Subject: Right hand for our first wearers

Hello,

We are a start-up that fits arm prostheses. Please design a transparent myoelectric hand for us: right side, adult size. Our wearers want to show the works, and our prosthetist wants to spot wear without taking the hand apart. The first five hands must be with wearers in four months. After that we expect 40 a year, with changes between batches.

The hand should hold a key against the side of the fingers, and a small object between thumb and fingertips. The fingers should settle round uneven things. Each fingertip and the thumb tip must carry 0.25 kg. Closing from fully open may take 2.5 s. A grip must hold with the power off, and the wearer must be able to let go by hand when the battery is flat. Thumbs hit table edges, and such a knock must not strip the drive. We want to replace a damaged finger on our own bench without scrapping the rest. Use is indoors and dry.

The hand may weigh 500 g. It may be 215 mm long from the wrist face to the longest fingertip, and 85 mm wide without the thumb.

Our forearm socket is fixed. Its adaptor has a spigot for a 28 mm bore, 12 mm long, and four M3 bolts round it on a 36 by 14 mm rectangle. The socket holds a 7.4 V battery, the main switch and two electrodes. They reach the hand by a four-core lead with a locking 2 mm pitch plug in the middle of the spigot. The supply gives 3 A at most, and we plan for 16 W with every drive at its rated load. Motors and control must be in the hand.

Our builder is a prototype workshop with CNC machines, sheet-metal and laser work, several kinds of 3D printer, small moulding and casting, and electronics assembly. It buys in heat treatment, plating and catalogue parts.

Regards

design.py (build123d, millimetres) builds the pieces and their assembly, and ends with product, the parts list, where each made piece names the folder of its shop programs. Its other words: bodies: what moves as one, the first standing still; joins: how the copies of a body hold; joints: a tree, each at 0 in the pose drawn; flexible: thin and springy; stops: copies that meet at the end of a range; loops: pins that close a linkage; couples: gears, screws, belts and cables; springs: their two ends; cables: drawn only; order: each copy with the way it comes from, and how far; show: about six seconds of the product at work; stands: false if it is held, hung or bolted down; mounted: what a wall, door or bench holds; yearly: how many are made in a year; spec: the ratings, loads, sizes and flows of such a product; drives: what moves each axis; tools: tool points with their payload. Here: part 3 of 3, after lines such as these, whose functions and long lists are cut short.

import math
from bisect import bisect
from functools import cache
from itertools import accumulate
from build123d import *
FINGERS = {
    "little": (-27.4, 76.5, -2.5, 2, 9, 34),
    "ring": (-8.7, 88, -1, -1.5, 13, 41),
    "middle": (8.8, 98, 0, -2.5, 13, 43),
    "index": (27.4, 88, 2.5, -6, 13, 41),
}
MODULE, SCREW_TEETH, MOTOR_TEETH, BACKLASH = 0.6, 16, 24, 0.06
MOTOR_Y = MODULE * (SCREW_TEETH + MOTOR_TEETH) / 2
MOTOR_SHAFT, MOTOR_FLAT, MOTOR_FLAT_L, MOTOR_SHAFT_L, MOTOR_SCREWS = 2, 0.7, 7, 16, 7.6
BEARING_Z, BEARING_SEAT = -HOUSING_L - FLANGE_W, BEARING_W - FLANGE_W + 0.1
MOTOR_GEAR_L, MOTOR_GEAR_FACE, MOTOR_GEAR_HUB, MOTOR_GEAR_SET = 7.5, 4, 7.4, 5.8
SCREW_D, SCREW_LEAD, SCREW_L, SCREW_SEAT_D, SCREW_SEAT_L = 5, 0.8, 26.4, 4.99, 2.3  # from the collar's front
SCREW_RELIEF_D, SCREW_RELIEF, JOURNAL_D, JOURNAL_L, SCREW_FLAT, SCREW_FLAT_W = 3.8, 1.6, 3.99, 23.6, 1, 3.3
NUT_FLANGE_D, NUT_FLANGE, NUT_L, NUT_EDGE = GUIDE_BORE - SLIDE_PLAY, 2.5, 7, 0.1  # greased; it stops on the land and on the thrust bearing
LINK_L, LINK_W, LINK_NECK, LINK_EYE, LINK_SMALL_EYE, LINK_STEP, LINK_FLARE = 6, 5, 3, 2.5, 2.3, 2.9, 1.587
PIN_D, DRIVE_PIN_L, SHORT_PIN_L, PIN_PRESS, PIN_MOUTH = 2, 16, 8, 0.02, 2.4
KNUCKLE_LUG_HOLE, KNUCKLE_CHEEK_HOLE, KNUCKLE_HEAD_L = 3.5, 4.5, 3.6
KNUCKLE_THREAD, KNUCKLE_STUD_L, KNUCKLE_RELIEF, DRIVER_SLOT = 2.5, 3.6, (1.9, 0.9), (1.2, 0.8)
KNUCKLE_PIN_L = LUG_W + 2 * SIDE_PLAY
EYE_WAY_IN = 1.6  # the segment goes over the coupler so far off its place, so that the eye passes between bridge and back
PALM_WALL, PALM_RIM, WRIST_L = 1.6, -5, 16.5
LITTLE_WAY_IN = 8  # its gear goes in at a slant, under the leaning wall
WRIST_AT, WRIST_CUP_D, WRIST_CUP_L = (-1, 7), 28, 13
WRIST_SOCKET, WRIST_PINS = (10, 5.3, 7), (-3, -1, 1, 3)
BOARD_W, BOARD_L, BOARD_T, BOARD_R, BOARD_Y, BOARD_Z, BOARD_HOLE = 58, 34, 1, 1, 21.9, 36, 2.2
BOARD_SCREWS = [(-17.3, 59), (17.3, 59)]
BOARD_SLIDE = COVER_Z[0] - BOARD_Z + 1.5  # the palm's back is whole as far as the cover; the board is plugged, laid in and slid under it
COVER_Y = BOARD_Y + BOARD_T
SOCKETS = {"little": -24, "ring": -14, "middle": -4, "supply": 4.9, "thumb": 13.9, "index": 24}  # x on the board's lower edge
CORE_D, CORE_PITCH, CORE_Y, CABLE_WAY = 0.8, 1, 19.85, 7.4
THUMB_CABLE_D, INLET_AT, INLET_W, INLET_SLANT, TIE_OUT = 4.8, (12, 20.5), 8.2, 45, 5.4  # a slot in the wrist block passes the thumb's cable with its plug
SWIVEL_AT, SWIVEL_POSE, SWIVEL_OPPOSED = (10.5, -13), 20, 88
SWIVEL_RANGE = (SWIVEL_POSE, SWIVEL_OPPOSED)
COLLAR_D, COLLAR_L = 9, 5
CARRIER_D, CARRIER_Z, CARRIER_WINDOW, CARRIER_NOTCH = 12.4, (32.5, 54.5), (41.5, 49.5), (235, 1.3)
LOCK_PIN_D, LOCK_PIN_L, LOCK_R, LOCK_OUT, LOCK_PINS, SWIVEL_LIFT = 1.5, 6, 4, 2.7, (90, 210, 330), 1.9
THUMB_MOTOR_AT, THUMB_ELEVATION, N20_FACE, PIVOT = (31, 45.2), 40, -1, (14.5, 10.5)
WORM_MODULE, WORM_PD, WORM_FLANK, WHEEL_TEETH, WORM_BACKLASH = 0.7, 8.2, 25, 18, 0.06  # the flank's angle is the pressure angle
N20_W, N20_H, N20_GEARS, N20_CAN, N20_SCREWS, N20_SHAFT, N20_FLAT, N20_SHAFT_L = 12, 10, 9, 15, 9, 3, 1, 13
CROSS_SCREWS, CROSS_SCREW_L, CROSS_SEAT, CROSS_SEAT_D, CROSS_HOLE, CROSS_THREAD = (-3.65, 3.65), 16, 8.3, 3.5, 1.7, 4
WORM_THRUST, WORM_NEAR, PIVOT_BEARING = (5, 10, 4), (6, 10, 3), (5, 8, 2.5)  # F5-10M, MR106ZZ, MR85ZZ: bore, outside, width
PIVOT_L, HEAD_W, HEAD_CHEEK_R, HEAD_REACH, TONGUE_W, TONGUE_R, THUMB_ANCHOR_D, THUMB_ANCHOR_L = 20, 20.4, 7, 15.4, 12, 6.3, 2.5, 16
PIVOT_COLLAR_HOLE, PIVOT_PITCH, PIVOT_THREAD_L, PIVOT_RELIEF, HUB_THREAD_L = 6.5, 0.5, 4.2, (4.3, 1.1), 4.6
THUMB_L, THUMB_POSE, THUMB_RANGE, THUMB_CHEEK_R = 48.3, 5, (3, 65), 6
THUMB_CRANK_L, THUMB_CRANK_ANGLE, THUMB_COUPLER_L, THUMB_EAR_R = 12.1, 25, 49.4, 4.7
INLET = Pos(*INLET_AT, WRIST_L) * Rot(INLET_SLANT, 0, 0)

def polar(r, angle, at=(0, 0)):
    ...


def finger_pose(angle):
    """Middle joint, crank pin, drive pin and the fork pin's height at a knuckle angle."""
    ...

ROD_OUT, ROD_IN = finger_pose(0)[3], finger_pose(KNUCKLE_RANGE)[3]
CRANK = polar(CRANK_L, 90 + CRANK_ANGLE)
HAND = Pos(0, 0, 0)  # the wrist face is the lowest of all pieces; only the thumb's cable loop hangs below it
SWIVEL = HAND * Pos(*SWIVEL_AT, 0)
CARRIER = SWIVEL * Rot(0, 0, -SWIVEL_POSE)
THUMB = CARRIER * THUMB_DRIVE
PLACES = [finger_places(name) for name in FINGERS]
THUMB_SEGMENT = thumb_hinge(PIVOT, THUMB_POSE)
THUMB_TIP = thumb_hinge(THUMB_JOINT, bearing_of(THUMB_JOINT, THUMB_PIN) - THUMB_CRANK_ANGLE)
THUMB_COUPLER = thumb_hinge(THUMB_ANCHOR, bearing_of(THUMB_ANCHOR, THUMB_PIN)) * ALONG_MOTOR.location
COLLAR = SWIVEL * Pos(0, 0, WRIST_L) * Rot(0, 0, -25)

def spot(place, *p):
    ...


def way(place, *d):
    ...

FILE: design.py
def hinge(name, on, moves, place, axis, at=(0, 0, 0), **more):
    return {"name": name, "type": "hinge", "on": on, "moves": moves, "at": spot(place, *at), "axis": way(place, *axis), **more}


def put(copies, place, direction, travel):
    return {"put": copies if isinstance(copies, list) else [copies], "from": way(place, *direction), "travel": travel}


def made(folder, material, finish, **more):
    return {"folder": folder, "material": material, "finish": finish, **more}


def unit(name, grams, finish="steel", **more):
    return {"bought": name, "material": "steel", "finish": finish, "grams": grams, **more}


def thread(male, d, pitch, start, end):
    return {"male": male, "d": d, "pitch": pitch, "from": list(start), "to": list(end)}


X, Y, Z, BACK_X, BACK_Y, BACK_Z = (1, 0, 0), (0, 1, 0), (0, 0, 1), (-1, 0, 0), (0, -1, 0), (0, 0, -1)
LOCK, CLUTCH_PACK = [f"Lock pin-{k}" for k in (1, 2, 3)], ["Clutch shim-1", "Clutch spring-1", "Clutch spring-2"]
TIPS = ["Short fingertip-1", "Fingertip-1", "Long fingertip-1", "Fingertip-2"]
FINGER_MOTOR = "coreless gear motor 12 mm, planetary gearbox 25:1, 6 V, 450 rpm, 0.05 N m, stall 0.14 N m at 1.6 A, encoder"
THUMB_MOTOR = "micro metal gear motor N20 high power, gearbox 250:1, 6 V, 125 rpm, 0.083 N m, stall 0.33 N m at 1.6 A, long D shaft, encoder"
bodies, joins, joints, loops, couples, drives, tools, actuator_steps, finger_steps = {"palm": ["Palm-1"]}, [], [], [], [], [], [], [], {}

for i, (name, p, tip_copy) in enumerate(zip(FINGERS, PLACES, TIPS), 1):
    one = lambda *pieces: [f"{piece}-{i}" for piece in pieces]
    two = lambda piece: [f"{piece}-{2 * i - 1}", f"{piece}-{2 * i}"]
    frame, angle, length = p["frame"], *FINGERS[name][4:]
    fork_z = finger_pose(angle)[3]
    bodies |= {
        f"{name} motor": one("Finger motor shaft", "Motor gear", "Small set screw"),
        f"{name} screw": one("Lead screw", "Screw bearing inner", "Thrust bearing inner", "Screw gear", "Gear set screw"),
        f"{name} rod": one("Rod", "Drive nut", "Rod fork", "Fork pin"),
        f"{name} link": one("Drive link"),
        f"{name} segment": one("Finger segment", "Knuckle pin", "Knuckle nut", "Drive pin", "Joint sleeve", "Joint screw"),
        f"{name} tip": [tip_copy, *one("Coupler sleeve", "Coupler screw")],
        f"{name} coupler": one("Coupler"),
    }
    # bonds are epoxy, and none lies in a pivot: a finger comes off by its knuckle pin and two dowels, and an actuator then by its two screws
    # a dowel in resin slides through its eye dry, and only its roughened tail is wetted and bonded; warmed with a soldering iron, it is pushed back out
    inserts = [f"Insert-{len(BOARD_SCREWS) + k}" for k in (2 * i - 1, 2 * i)]
    joins += [[*one("Actuator cap", "Actuator housing"), "glue"], *([copy, *one("Actuator cap"), "glue"] for copy in inserts), [*one("Screw bearing outer", "Actuator housing"), "glue"],
              [*one("Rod guide", "Actuator cap"), "glue"], [*one("Knuckle nut", "Finger segment"), "glue"], [*one("Motor bush", "Actuator housing"), "press"],  # the bush's oversize is the press
              [*one("Drive nut", "Rod"), "glue"], [*one("Rod fork", "Rod"), "glue"], [*one("Fork pin", "Rod fork"), "press"], [*one("Drive pin", "Finger segment"), "glue"],
              [*one("Anchor pin"), "Palm-1", "glue"]]
    joints += [
        hinge(f"{name} motor", "palm", f"{name} motor", p["motor"], Z),
        hinge(f"{name} screw", "palm", f"{name} screw", frame, Z, (0, 0, BEARING_Z)),
        {"name": f"{name} rod", "type": "slide", "on": "palm", "moves": f"{name} rod", "at": spot(frame, 0, 0, 0), "axis": way(frame, *Z), "range": [round(ROD_IN - fork_z, 2), round(ROD_OUT - fork_z, 2)]},
        hinge(f"{name} link", f"{name} rod", f"{name} link", p["link"], X),
        hinge(f"{name} knuckle", "palm", f"{name} segment", p["segment"], X),
        hinge(f"{name} middle joint", f"{name} segment", f"{name} tip", p["tip"], X),
        hinge(f"{name} coupler", "palm", f"{name} coupler", p["coupler"], X),
    ]
    loops += [{"between": [f"{name} link", f"{name} segment"], "at": spot(p["link"], 0, 0, LINK_L), "axis": way(frame, *X)},
              {"between": [f"{name} coupler", f"{name} tip"], "at": spot(p["tip"], 0, *CRANK), "axis": way(frame, *X)}]
    couples += [{"follows": f"{name} screw", "drive": f"{name} rod", "ratio": -360 / SCREW_LEAD, "between": one("Lead screw", "Drive nut")},
                {"follows": f"{name} motor", "drive": f"{name} screw", "ratio": -SCREW_TEETH / MOTOR_TEETH, "between": one("Motor gear", "Screw gear")}]
    # 0.05 N m, 24:16, 0.8 mm lead at 29%: 70 N; 0.079 N m at the 0.9 A limit gives 110 N; the speed is without load, and shuts a finger in 1.6 s, or 1.9 s right to its stop
    # the greased guides take up to a quarter of it; a fingertip then presses with 3.5 N rated when open, and at the limit with 6 N in a pinch and 12 N at 60 degrees
    drives.append({"joint": f"{name} rod", "by": one("Finger motor", "Finger motor shaft"), "rated": 70, "peak": 110, "speed": 9})
    tools.append({"on": tip_copy, "at": spot(p["tip"], 0, -5, 0.82 * length), "payload_kg": 0.25})
    actuator_steps += [
        {"group": f"{name} rod", "steps": [{"put": one("Rod")}, put(one("Drive nut"), frame, BACK_Z, 10), put(one("Rod fork"), frame, Z, 10), put(one("Drive link"), frame, Z, 10), put(one("Fork pin"), frame, X, 12)]},
        {"group": f"{name} actuator", "steps": [
            {"put": one("Actuator housing")}, put(one("Motor bush"), frame, BACK_Z, 6), put(one("Finger motor", "Finger motor shaft"), frame, Z, 55), put(two("Motor screw"), frame, BACK_Z, 14),
            put(one("Screw bearing outer", "Screw bearing inner"), frame, BACK_Z, 8), put(one("Screw shim"), frame, Z, 30), put(one("Lead screw"), frame, Z, 55), put(one("Thrust bearing outer", "Thrust bearing inner"), frame, Z, 30),
            put(f"@{name} rod", frame, Z, 20), put(one("Rod guide"), frame, Z, 58), put(one("Actuator cap"), frame, Z, 40), put(inserts, frame, Y, 8),
            put(one("Motor gear"), frame, BACK_Z, 14), put(one("Small set screw"), p["motor gear"], X, 6), put(one("Screw gear"), frame, BACK_Z, 16), put(one("Gear set screw"), p["screw"], X, 6)]},
        put(f"@{name} actuator", frame * Rot(0, 0, LITTLE_WAY_IN * (name == "little")), BACK_Y, 35), put(two("Actuator screw"), frame, Y, 22)]
    side = X if name == "index" else BACK_X
    finger_steps[name] = [
        {"group": f"{name} finger", "steps": [
            {"put": [tip_copy]}, put(one("Coupler"), p["coupler"], BACK_Z, 20), put(one("Coupler sleeve"), frame, X, 14), put(one("Coupler screw"), frame, BACK_X, 8),
            {"put": one("Finger segment"), "path": [way(p["coupler"], 0, EYE_WAY_IN, 0), way(p["coupler"], 0, 0, -60)]},
            put(one("Joint sleeve"), frame, X, 18), put(one("Joint screw"), frame, BACK_X, 8), put(one("Knuckle nut"), p["knuckle"], BACK_Z, 6)]},
        put(f"@{name} finger", p["segment"], Z, 30), put(one("Anchor pin"), frame, side, 14), put(one("Knuckle pin"), frame, side, 18), put(one("Drive pin"), frame, side, 18)]

bodies |= {
    "thumb base": ["Thumb base-1", "Lock plate-1", "Swivel bush-1", "Thumb motor-1", "Thumb encoder-1", "Motor plate-1", "Plate screw-1", "Plate screw-2", "Cross screw-1", "Cross screw-2",
                   "Worm bearing outer-1", "Near bearing outer-1", "Worm shim-1", "End bush-1", "Pivot bearing outer-1", "Back bearing outer-1", "Thumb anchor pin-1"],
    "thumb worm": ["Worm-1", "Thumb motor shaft-1", "Worm set screw-1", "Worm bearing inner-1", "Near bearing inner-1"],
    "thumb segment": ["Thumb segment-1", "Worm wheel-1", "Clutch hub-1", *CLUTCH_PACK, "Thumb pivot-1", "Pivot bearing inner-1", "Back bearing inner-1", "Joint sleeve-5", "Joint screw-5"],
    "thumb tip": ["Thumb tip-1", "Coupler sleeve-5", "Coupler screw-5"],
    "thumb coupler": ["Thumb coupler-1"],
}
joins += [*([f"Motor socket-{k}", "Control board-1", "solder"] for k in range(1, 6)), ["Supply socket-1", "Control board-1", "solder"], ["Insert-1", "Palm-1", "glue"], ["Insert-2", "Palm-1", "glue"],
          ["Wrist socket-1", "Palm-1", "glue"], ["Lock plate-1", "Thumb base-1", "glue"], ["Swivel bush-1", "Thumb base-1", "press"], ["Thumb anchor pin-1", "Thumb base-1", "glue"],
          ["Pivot bearing outer-1", "Thumb base-1", "glue"], ["Back bearing outer-1", "Thumb base-1", "glue"], ["Swivel sleeve-1", "Palm-1", "glue"], ["Clutch hub-1", "Thumb segment-1", "glue"],
          ["Pivot bearing inner-1", "Thumb pivot-1", "press"], ["Back bearing inner-1", "Thumb pivot-1", "press"],  # the journals' k6 is the press, drawn at their nominal size
          *([pin, "Swivel cap-1", "glue"] for pin in LOCK)]  # the lock pins are bonded while they stand in the lock plate
joints += [
    {"name": "thumb swivel", "type": "turn-slide", "on": "palm", "moves": "thumb base", "at": spot(SWIVEL, 0, 0, CARRIER_Z[1]), "axis": list(BACK_Z),
     "range": {"slide": [0, SWIVEL_LIFT], "turn": [a - SWIVEL_POSE for a in SWIVEL_RANGE]}, "after": {"thumb swivel.slide": SWIVEL_LIFT}, "holds_by": [LOCK[0], "Lock plate-1"]},  # all three pins hold, at two settings only
    hinge("thumb worm", "thumb base", "thumb worm", THUMB, X, (PIVOT[0], 0, 0)),
    hinge("thumb flexion", "thumb base", "thumb segment", THUMB_SEGMENT, BACK_Y, range=[a - THUMB_POSE for a in THUMB_RANGE]),
    hinge("thumb tip", "thumb segment", "thumb tip", THUMB_TIP, BACK_Y),
    hinge("thumb coupler", "thumb base", "thumb coupler", THUMB_COUPLER, BACK_X),
]
loops.append({"between": ["thumb coupler", "thumb tip"], "at": spot(THUMB_COUPLER, 0, 0, THUMB_COUPLER_L), "axis": way(THUMB, *BACK_Y)})
couples.append({"follows": "thumb worm", "drive": "thumb flexion", "ratio": -WHEEL_TEETH, "between": ["Worm-1", "Worm wheel-1"]})
# the peak is that of the 0.9 A limit, and the speed is without load; the lead angle of 4.9 degrees locks itself
# the hardened worm is polished, lapped into its wheel's throat until the mark spans the face, and packed with molybdenum grease
# the clutch's hard anodised cone is greased too; the pivot takes primer and medium thread lock, inside the hub, and is tightened until the thumb slips at 1.6 N m,
# which is 16 N square on the pad with the thumb nearly open
# after a slip the controller homes the thumb on its open stop; the drive never slips the clutch, so wheel and segment are one body
drives.append({"joint": "thumb flexion", "by": ["Thumb motor-1", "Thumb motor shaft-1"], "rated": 0.6, "peak": 1.3, "speed": 42})
tools.append({"on": "Thumb tip-1", "at": spot(THUMB_TIP, 26, 0, 6.5), "payload_kg": 0.25})

thumb_steps = [
    {"group": "thumb drive", "steps": [
        {"put": ["Thumb motor-1", "Thumb motor shaft-1", "Thumb encoder-1"]}, put("Motor plate-1", THUMB, X, 16), put(["Plate screw-1", "Plate screw-2"], THUMB, X, 14),
        {"group": "worm", "steps": [
            {"put": ["Worm-1"]}, put(["Near bearing outer-1", "Near bearing inner-1"], THUMB, BACK_X, 10), put(["Worm bearing outer-1", "Worm bearing inner-1"], THUMB, BACK_X, 6)]},
        put("@worm", THUMB, X, 14), put("Worm set screw-1", THUMB, Z, 6), put("Worm shim-1", THUMB, X, 6), put("End bush-1", THUMB, X, 6)]},
    {"group": "thumb digit", "steps": [
        {"put": ["Thumb tip-1"]}, put("Thumb coupler-1", THUMB_COUPLER, BACK_Z, 20), put("Coupler sleeve-5", THUMB, Y, 16), put("Coupler screw-5", THUMB, BACK_Y, 10),
        put("Thumb segment-1", THUMB_COUPLER, BACK_Z, 65), put("Joint sleeve-5", THUMB, Y, 18), put("Joint screw-5", THUMB, BACK_Y, 10),
        {"group": "wheel", "steps": [{"put": ["Worm wheel-1"]}, *(put(copy, THUMB, BACK_Y, 4) for copy in CLUTCH_PACK)]}, put("@wheel", THUMB_SEGMENT, BACK_X, 18), put("Clutch hub-1", THUMB, Y, 12)]},
    {"group": "thumb", "steps": [
        {"put": ["Thumb base-1"]}, put("Lock plate-1", HAND, Z, 12), put("Swivel bush-1", HAND, BACK_Z, 8), put("@thumb drive", THUMB, BACK_X, 52), put(["Cross screw-1", "Cross screw-2"], THUMB, Y, 20),
        put("@thumb digit", THUMB, Z, 25), put("Thumb anchor pin-1", THUMB, BACK_Y, 20), put("Thumb pivot-1", THUMB, BACK_Y, 24),
        put(["Pivot bearing outer-1", "Pivot bearing inner-1"], THUMB, BACK_Y, 6), put(["Back bearing outer-1", "Back bearing inner-1"], THUMB, Y, 6)]},
    put("Swivel sleeve-1", HAND, Z, 20), {"group": "swivel post", "steps": [{"put": ["Swivel tube-1"]}, put("Spring collar-1", HAND, BACK_Z, 20), put("Collar set screw-1", COLLAR, X, 4)]},
    put("@swivel post", HAND, Z, 14), put("Swivel spring-1", HAND, Z, 40), put("@thumb", HAND, Z, 28), {"group": "swivel cap", "steps": [{"put": ["Swivel cap-1"]}, put(LOCK, HAND, BACK_Z, 6)]},
    put("@swivel cap", HAND, Z, 18), put("Swivel screw-1", HAND, Z, 64), {"put": ["Cable tie-1"], "in_place": "tied"}]
board_steps = [
    {"group": "controller", "steps": [{"put": ["Control board-1"]}, put([*(f"Motor socket-{k}" for k in range(1, 6)), "Supply socket-1"], HAND, Y, 5)]},
    put(["Insert-1", "Insert-2"], HAND, Y, 12), {"put": ["@controller"], "path": [[0, 0, BOARD_SLIDE], [0, 12, 0]]}, put("Back cover-1", HAND, Y, 12), put(["Cover screw-1", "Cover screw-2"], HAND, Y, 14)]

# Supply: 7.4 V from the forearm socket's protected battery and main switch, 3 A at most, with two electrode signals, from the wrist socket on four cores to J6.
# Behind the 3 A fuse and the reverse polarity switch it feeds three dual H-bridges; a regulator gives 3.3 V, 60 mA, to the controller and the encoders.
# U3 drives the little and ring fingers (J1, J2), U4 the middle finger (J3), U5 the index finger and the thumb (J4, J5), each limited to 0.9 A.
# The fingers' coreless windings have too little inductance for the bridges' own chopper, so the controller holds their mean current by 100 kHz PWM;
# the ripple's crest stays under 1.12 A, and their bridges trip only at 1.25 A. The thumb's iron-core motor is chopped by its bridge.
# A motor stalled at that limit needs 60% duty and takes 0.54 A from the battery, so a full grip draws 2.8 A. The controller starts the motors 30 ms apart,
# reads all five shunts, and trims the duty so that their mean voltage stays under 6 V and the battery's current under 2.9 A. It switches them off once a grip is closed.
# They open with the full 0.9 A; breaking a full grip loose takes 0.55 A on a screw and 0.5 A on the worm. The thumb's last 5 degrees run at 0.3 A.
# A nut that met a stop at speed would jam, so each rod is braked by its encoder's count, and creeps at 1 mm/s and 0.3 A over the last 0.3 mm at either end and while it seeks its home.
# Without power a finger is opened by rolling its screw gear, which lies open in the palm, and the thumb by its encoder's disc or by swinging it aside.
# Each motor's six cores carry its winding, 3.3 V, ground and the two encoder channels. The main switch in the socket cuts all drives.
PLUG_Y, PLUG_Z = COVER_Y + 1.5, BOARD_Z - 1
PAST_Y = BOARD_Y - 0.55  # here the cables pass behind the motor gears, tacked with clear silicone
FOLDS = {  # the middle line of each flat cable, from its actuator through the hollow
    "little": [(-23.5, 20.6, 45), (-17, PAST_Y, 36), (-15.5, PAST_Y, 31.5), (-14.6, 18, 28), (-13.8, 12, 27.4), (-11.5, 3, 27.2), (-9.8, -0.5, 24.3), (-10, 3, 20.5), (-13.5, 14, 19.8), (-17.5, 21.6, 23)],
    "ring": [(-7.4, PAST_Y, 39), (-7.3, PAST_Y, 35), (-7.2, PAST_Y, 31.4), (-7, 18, 27.8), (-6.2, 12, 27.4), (-3.5, 5, 27.8), (-2, 1.5, 25.2), (-3, 5, 22.4), (-6.5, 14, 22), (-10, 21.8, 24)],
    "middle": [(9.6, PAST_Y, 49), (9.6, PAST_Y, 45), (9.6, PAST_Y, 41.4), (9.4, 18, 38), (9, 8, 36), (7, -1, 31), (3.5, -4.5, 22), (3, -1, 18.6), (4, 4, 21), (2, 13, 24), (-1.5, 21.8, 26)],
    "index": [(27.2, PAST_Y, 39), (27, PAST_Y, 35), (26.6, PAST_Y, 31.4), (25.2, 18, 27.8), (23, 11, 27.2), (20.5, 5, 26.6), (19, 2, 23.6), (19, 6, 20.5), (20, 15, 21.3), (21.8, 21.8, 25)],
}
SUPPLY_FOLD = [(1, 14, 19), (4.8, 19, 20.6), (6.4, 19.4, 24.4), (7.2, 14.5, 26.2), (8.2, 7.5, 26.4), (8.4, 4.6, 29.2), (8.2, 7.5, 32), (7.2, 15, 30.6), (5.6, 21, 29.8)]  # slack to plug the board outside the hand
# the slack loop passes outside the forearm socket to the back of the wrist
THUMB_LOOP = [(30.8, -19.5, 3), (32.5, -15, -10), (34, 3, -16.6), (26, 28, -14), (16, 37, -4), *(spot(INLET, 0, 0, z) for z in (-16, -11, 0, TIE_OUT + 1.5))]


def cable(d, finish, points):
    """points: (body, place) in order; the cable runs smoothly through them."""
    places = [Vector(*at) for _, at in points]
    ways = [((places[min(k + 1, len(places) - 1)] - at).normalized() if k + 1 < len(places) else Vector()) + ((at - places[k - 1]).normalized() if k else Vector()) for k, at in enumerate(places)]
    return {"d": d, "finish": finish, "through": [[on, at, [round(v, 3) for v in along.normalized()]] for (on, at), along in zip(points, ways)]}


def on_palm(points, x=0, y=0):
    return [("palm", spot(HAND, a + x, b + y, c)) for a, b, c in points]


def to_plug(name, x):
    return on_palm([(SOCKETS[name], PLUG_Y, PLUG_Z - 4), (SOCKETS[name], PLUG_Y, PLUG_Z)], x)


cores = [(k - 2.5) * CORE_PITCH for k in range(6)]
cables = []
for name, p in zip(FINGERS, PLACES):
    behind = [(MOTOR_Y + 5.6, -9.2), (MOTOR_Y + 6.2, -9.3), (CORE_Y - 0.4, -10.4), (CORE_Y, -12.4), (CORE_Y, -24 if name == "little" else -42)]
    cables += [cable(CORE_D, "white plastic", [*(("palm", spot(p["frame"], x, y, z)) for y, z in behind), *on_palm(FOLDS[name], x), *to_plug(name, x)]) for x in cores]


def thumb_lead(x=0, dx=0, dy=0):
    """From the encoder through the slack loop and the wrist block to the plug; x across the terminals, dx and dy off the sleeve's middle."""
    return [("thumb base", spot(THUMB, N20_FACE - N20_GEARS - N20_CAN - 3, x, -N20_H / 2)), ("thumb base", spot(CARRIER, 18.4 + dx, dy, 19)), *on_palm(THUMB_LOOP, dx, dy),
            *on_palm([(13, 13.8, 24.6), (13.4, 16.4, 27.6), (13.7, 21, 28.4)], x), *to_plug("thumb", x)]


sleeve = cable(THUMB_CABLE_D, "black rubber", thumb_lead())
cables.append(sleeve | {"through": sleeve["through"][1:len(THUMB_LOOP) + 2]})
cables += [cable(CORE_D, "black rubber", thumb_lead(x, *polar(1.1, 60 * k))) for k, x in enumerate(cores)]
for pin in WRIST_PINS:
    x, y = WRIST_AT
    plug = [(SOCKETS["supply"], COVER_Y + 0.8, z) for z in (PLUG_Z - 2, BOARD_Z + 1)]
    cables.append(cable(CORE_D, "white plastic", on_palm([(x, y, WRIST_L + 0.8), (x, y + 2.6, WRIST_L + 2.6)], pin) + on_palm(SUPPLY_FOLD, 0.5 * pin) + on_palm(plug, 0.6 * pin)))

CLEAR, BRIGHT, DARK = "clear", "nickel", "blackened steel"
stroke = lambda share, *names: {f"{name} rod": round(share * (ROD_IN - finger_pose(FINGERS[name][4])[3]), 2) for name in names or FINGERS}
product = {
    "name": "Myoelectric prosthetic hand",
    "yearly": 40,
    "pieces": {
        "Palm": made("palm", "resin", CLEAR),
        "Back cover": made("back_cover", "resin", CLEAR),
        "Control board": made("control_board", "FR4", "white"),
        "Actuator housing": made("actuator_housing", "resin", CLEAR),
        "Actuator cap": made("actuator_cap", "resin", CLEAR),
        "Rod guide": made("rod_guide", "brass C360", "brass"),
        "Motor gear": made("motor_gear", "aluminium 7075-T6", "#4a4020 anodised", threads=[thread(False, 2, 0.4, (MOTOR_GEAR_HUB / 2, 0, -MOTOR_GEAR_SET), (MOTOR_SHAFT / 2, 0, -MOTOR_GEAR_SET))]),
        "Screw gear": made("screw_gear", "steel C45", DARK),
        "Lead screw": made("lead_screw", "brass C360", "brass", threads=[thread(True, SCREW_D, SCREW_LEAD, (0, 0, SCREW_L), (0, 0, SCREW_SEAT_L + SCREW_RELIEF))]),
        "Drive nut": made("drive_nut", "stainless steel 303", "stainless steel", threads=[thread(False, SCREW_D, SCREW_LEAD, (0, 0, -NUT_FLANGE), (0, 0, NUT_L - NUT_FLANGE))]),
        "Rod": made("rod", "aluminium 6061-T6", "aluminium"),
        "Rod fork": made("rod_fork", "brass C360", "#4c473c black nickel"),
        "Drive link": made("drive_link", "steel C45", DARK),
        "Finger segment": made("finger_segment", "resin", CLEAR),
        "Knuckle pin": made("knuckle_pin", "stainless steel 303", "stainless steel", threads=[thread(True, KNUCKLE_THREAD, 0.45, (0, 0, -KNUCKLE_PIN_L - KNUCKLE_STUD_L), (0, 0, -KNUCKLE_PIN_L - KNUCKLE_RELIEF[1]))]),
        "Knuckle nut": made("knuckle_nut", "brass C360", BRIGHT, threads=[thread(False, KNUCKLE_THREAD, 0.45, (0, 0, 0), (0, 0, KNUCKLE_HEAD_L))]),
        "Coupler": made("coupler", "resin", CLEAR),
        "Short fingertip": made("short_fingertip", "resin", CLEAR),
        "Fingertip": made("fingertip", "resin", CLEAR),
        "Long fingertip": made("long_fingertip", "resin", CLEAR),
        "Joint sleeve": made("joint_sleeve", "brass C360", BRIGHT),
        "Coupler sleeve": made("coupler_sleeve", "brass C360", BRIGHT),
        "Thumb base": made("thumb_base", "resin", CLEAR),
        "Lock plate": made("lock_plate", "stainless steel 303", "stainless steel"),
        "Motor plate": made("motor_plate", "brass C360", "brass"),
        "Worm": made("worm", "case-hardening steel 16MnCr5", "#b58a48 tempered steel"),
        "Worm wheel": made("worm_wheel", "phosphor bronze", "bronze"),
        "Clutch hub": made("clutch_hub", "aluminium 7075-T6", "dark grey anodised", threads=[thread(False, PIVOT_BEARING[0], PIVOT_PITCH, (0, 0, TONGUE_W / 2 - HUB_THREAD_L), (0, 0, TONGUE_W / 2))]),
        "Thumb pivot": made("thumb_pivot", "stainless steel 303", "stainless steel", threads=[thread(True, PIVOT_BEARING[0], PIVOT_PITCH, (0, 0, TONGUE_W / 2), (0, 0, TONGUE_W / 2 - PIVOT_THREAD_L))]),
        "Thumb segment": made("thumb_segment", "resin", CLEAR),
        "Thumb coupler": made("thumb_coupler", "resin", CLEAR),
        "Thumb tip": made("thumb_tip", "resin", CLEAR),
        "Swivel sleeve": made("swivel_sleeve", "aluminium 7075-T6", "aluminium"),
        "Swivel tube": made("swivel_tube", "phosphor bronze", "bronze"),
        "Spring collar": made("spring_collar", "brass C360", BRIGHT),
        "Swivel spring": made("swivel_spring", "stainless steel 304", "stainless steel"),
        "Swivel cap": made("swivel_cap", "aluminium 7075-T6", "black anodised"),
        "Finger motor": unit(FINGER_MOTOR, 17, threads=[thread(False, 1.6, 0.35, (x, 0, 0), (x, 0, 2.5)) for x in (-MOTOR_SCREWS / 2, MOTOR_SCREWS / 2)]),
        "Finger motor shaft": unit(FINGER_MOTOR, 0.5),
        "Thumb motor": unit(THUMB_MOTOR, 9, "zinc steel", threads=[thread(False, 1.6, 0.35, (x, 0, 0), (x, 0, -1.5)) for x in (-N20_SCREWS / 2, N20_SCREWS / 2)]),
        "Thumb motor shaft": unit(THUMB_MOTOR, 1.5),
        "Thumb encoder": unit(THUMB_MOTOR, 1, "black plastic"),
        **{f"{piece} {ring}": unit(name, round(grams * share, 2)) for piece, name, grams, outer in (
            ("Screw bearing", "flanged ball bearing F684ZZ 4 x 9 x 4", 1.2, 0.7), ("Pivot bearing", "ball bearing MR85ZZ 5 x 8 x 2.5", 0.4, 0.7),
            ("Back bearing", "ball bearing MR84ZZ 4 x 8 x 3", 0.6, 0.7), ("Near bearing", "ball bearing MR106ZZ 6 x 10 x 3", 0.7, 0.7),
            *((piece, "thrust ball bearing F5-10M 5 x 10 x 4", 1.2, 0.35) for piece in ("Thrust bearing", "Worm bearing")))
           for ring, share in (("outer", outer), ("inner", 1 - outer))},
        "Motor socket": {"bought": "JST SH connector, 6 ways, side entry socket with plug, 1 A", "material": "PA6", "finish": "white plastic", "grams": 0.2},
        "Supply socket": {"bought": "Molex Pico-EZmate connector, 4 ways, socket with plug, 3 A", "material": "PA6", "finish": "white plastic", "grams": 0.2},
        "Wrist socket": {"bought": "JST PA connector, 4 ways, keyed locking header, 3 A", "material": "PA6", "finish": "white plastic", "grams": 0.3},
        "Swivel bush": {"bought": "plain bush 6 x 7 x 6, plastic", "material": "PA6", "finish": "white plastic", "grams": 0.09},
        "Motor bush": {"bought": "plain bush 2 x 4 x 4, oiled sintered bronze", "material": "sintered bronze", "finish": "bronze", "grams": 0.25},
        "End bush": {"bought": "plain bush 3 x 5 x 3, oiled sintered bronze", "material": "sintered bronze", "finish": "bronze", "grams": 0.25},
        "Screw shim": unit("shim ring 5 x 10 x 0.5, steel, DIN 988", 0.23),
        "Worm shim": unit("shim ring 4 x 8 x 0.5, steel, DIN 988", 0.15),
        "Clutch shim": unit("shim ring 5 x 10 x 0.2, steel, DIN 988", 0.09),
        "Clutch spring": {"bought": "disc spring DIN 2093 A, 10 x 5.2 x 0.5, 325 N", "material": "spring steel 51CrV4", "finish": "phosphated, dark grey", "grams": 0.22, "flexible": True},
        "Insert": {"bought": "INSERT M2x4"},  # its knurl is bonded in a clearance hole, since resin doesn't melt
        # set screws take thread lock; the knuckle pins and the other screws, which lie in or near resin, take a drop of varnish, since thread lock crazes resin
        "Cover screw": {"bought": "ISO10642 M2x10"},
        "Actuator screw": {"bought": "ISO4762 M2x12"},
        "Cross screw": {"bought": f"ISO4762 M1.6x{CROSS_SCREW_L}"},
        "Motor screw": {"bought": "ISO4762 M1.6x8"},
        "Plate screw": {"bought": "ISO7045 M1.6x3"},
        "Small set screw": {"bought": "ISO4026 M2x3"},
        "Gear set screw": {"bought": "ISO4026 M3x4"},
        "Worm set screw": {"bought": "ISO4026 M2x2"},
        "Collar set screw": {"bought": "ISO4026 M2x2"},
        "Joint screw": {"bought": "ISO7045 M2x5"},
        "Coupler screw": {"bought": "ISO7045 M2x5"},
        "Swivel screw": unit("extra long socket cap screw M3 x 60, stainless", 3.7, "stainless steel", threads=[thread(True, 3, 0.5, (0, 0, -60), (0, 0, -42))]),
        **{piece: {"bought": f"ISO2338 {d}x{length}"} for piece, d, length in (
            ("Anchor pin", PIN_D, SHORT_PIN_L), ("Thumb anchor pin", THUMB_ANCHOR_D, THUMB_ANCHOR_L))},
        **{piece: {"bought": f"hardened dowel pin {d} m6 x {length}, steel, ISO 8734", "material": "hardened steel, 60 HRC", "finish": "ground steel", "grams": grams} for piece, d, length, grams in (
            ("Fork pin", PIN_D, SHORT_PIN_L, 0.2), ("Drive pin", PIN_D, DRIVE_PIN_L, 0.39), ("Lock pin", LOCK_PIN_D, LOCK_PIN_L, 0.08))},
        "Cable tie": {"bought": "cable tie 2.5 x 100, nylon, 80 N", "material": "pa66", "finish": "natural white nylon", "grams": 0.3, "flexible": True},
    },
    "bodies": bodies,
    "joins": joins,
    "joints": joints,
    "loops": loops,
    "couples": couples,
    "drives": drives,
    "tools": tools,
    "stops": [*({"joint": "thumb swivel.turn", "at": a - SWIVEL_POSE, "between": ["Lock plate-1", LOCK[0]]} for a in SWIVEL_RANGE),
              {"joint": "thumb swivel.slide", "at": 0, "between": ["Lock plate-1", "Swivel cap-1"]}, {"joint": "thumb swivel.slide", "at": SWIVEL_LIFT, "between": ["Lock plate-1", "Swivel tube-1"]},
              {"joint": "thumb flexion", "at": THUMB_RANGE[0] - THUMB_POSE, "between": ["Thumb segment-1", "Thumb base-1"]}],
    "springs": [{"copy": "Swivel spring-1", "from": ["palm", spot(COLLAR, 0, 0, COLLAR_L)], "to": ["thumb base", spot(SWIVEL, 0, 0, CARRIER_Z[0])]}],
    "cables": cables,
    "order": [{"put": ["Palm-1"]}, put("Wrist socket-1", HAND, BACK_Z, 20), *actuator_steps, *(step for name in ("middle", "ring", "index", "little") for step in finger_steps[name]), *thumb_steps, *board_steps],
    "show": [{"move": stroke(0.95), "seconds": 1.4}, {"move": {"thumb flexion": 32}, "seconds": 1}, {"move": {**stroke(0), "thumb flexion": 0}, "seconds": 1.4},
             {"move": {"thumb swivel.slide": SWIVEL_LIFT}, "seconds": 0.2}, {"move": {"thumb swivel.turn": SWIVEL_OPPOSED - SWIVEL_POSE}, "seconds": 0.7}, {"move": {"thumb swivel.slide": 0}, "seconds": 0.2},
             {"move": {**stroke(0.45), "thumb flexion": 14}, "seconds": 0.8}, {"move": {**stroke(0), "thumb flexion": 0}, "seconds": 0.8}],
    "stands": False,
    "mounted": ["Palm-1"],  # worn on a forearm socket, which moves
    "spec": {"grams": 390, "volts": 7.4, "watts": 16},
}
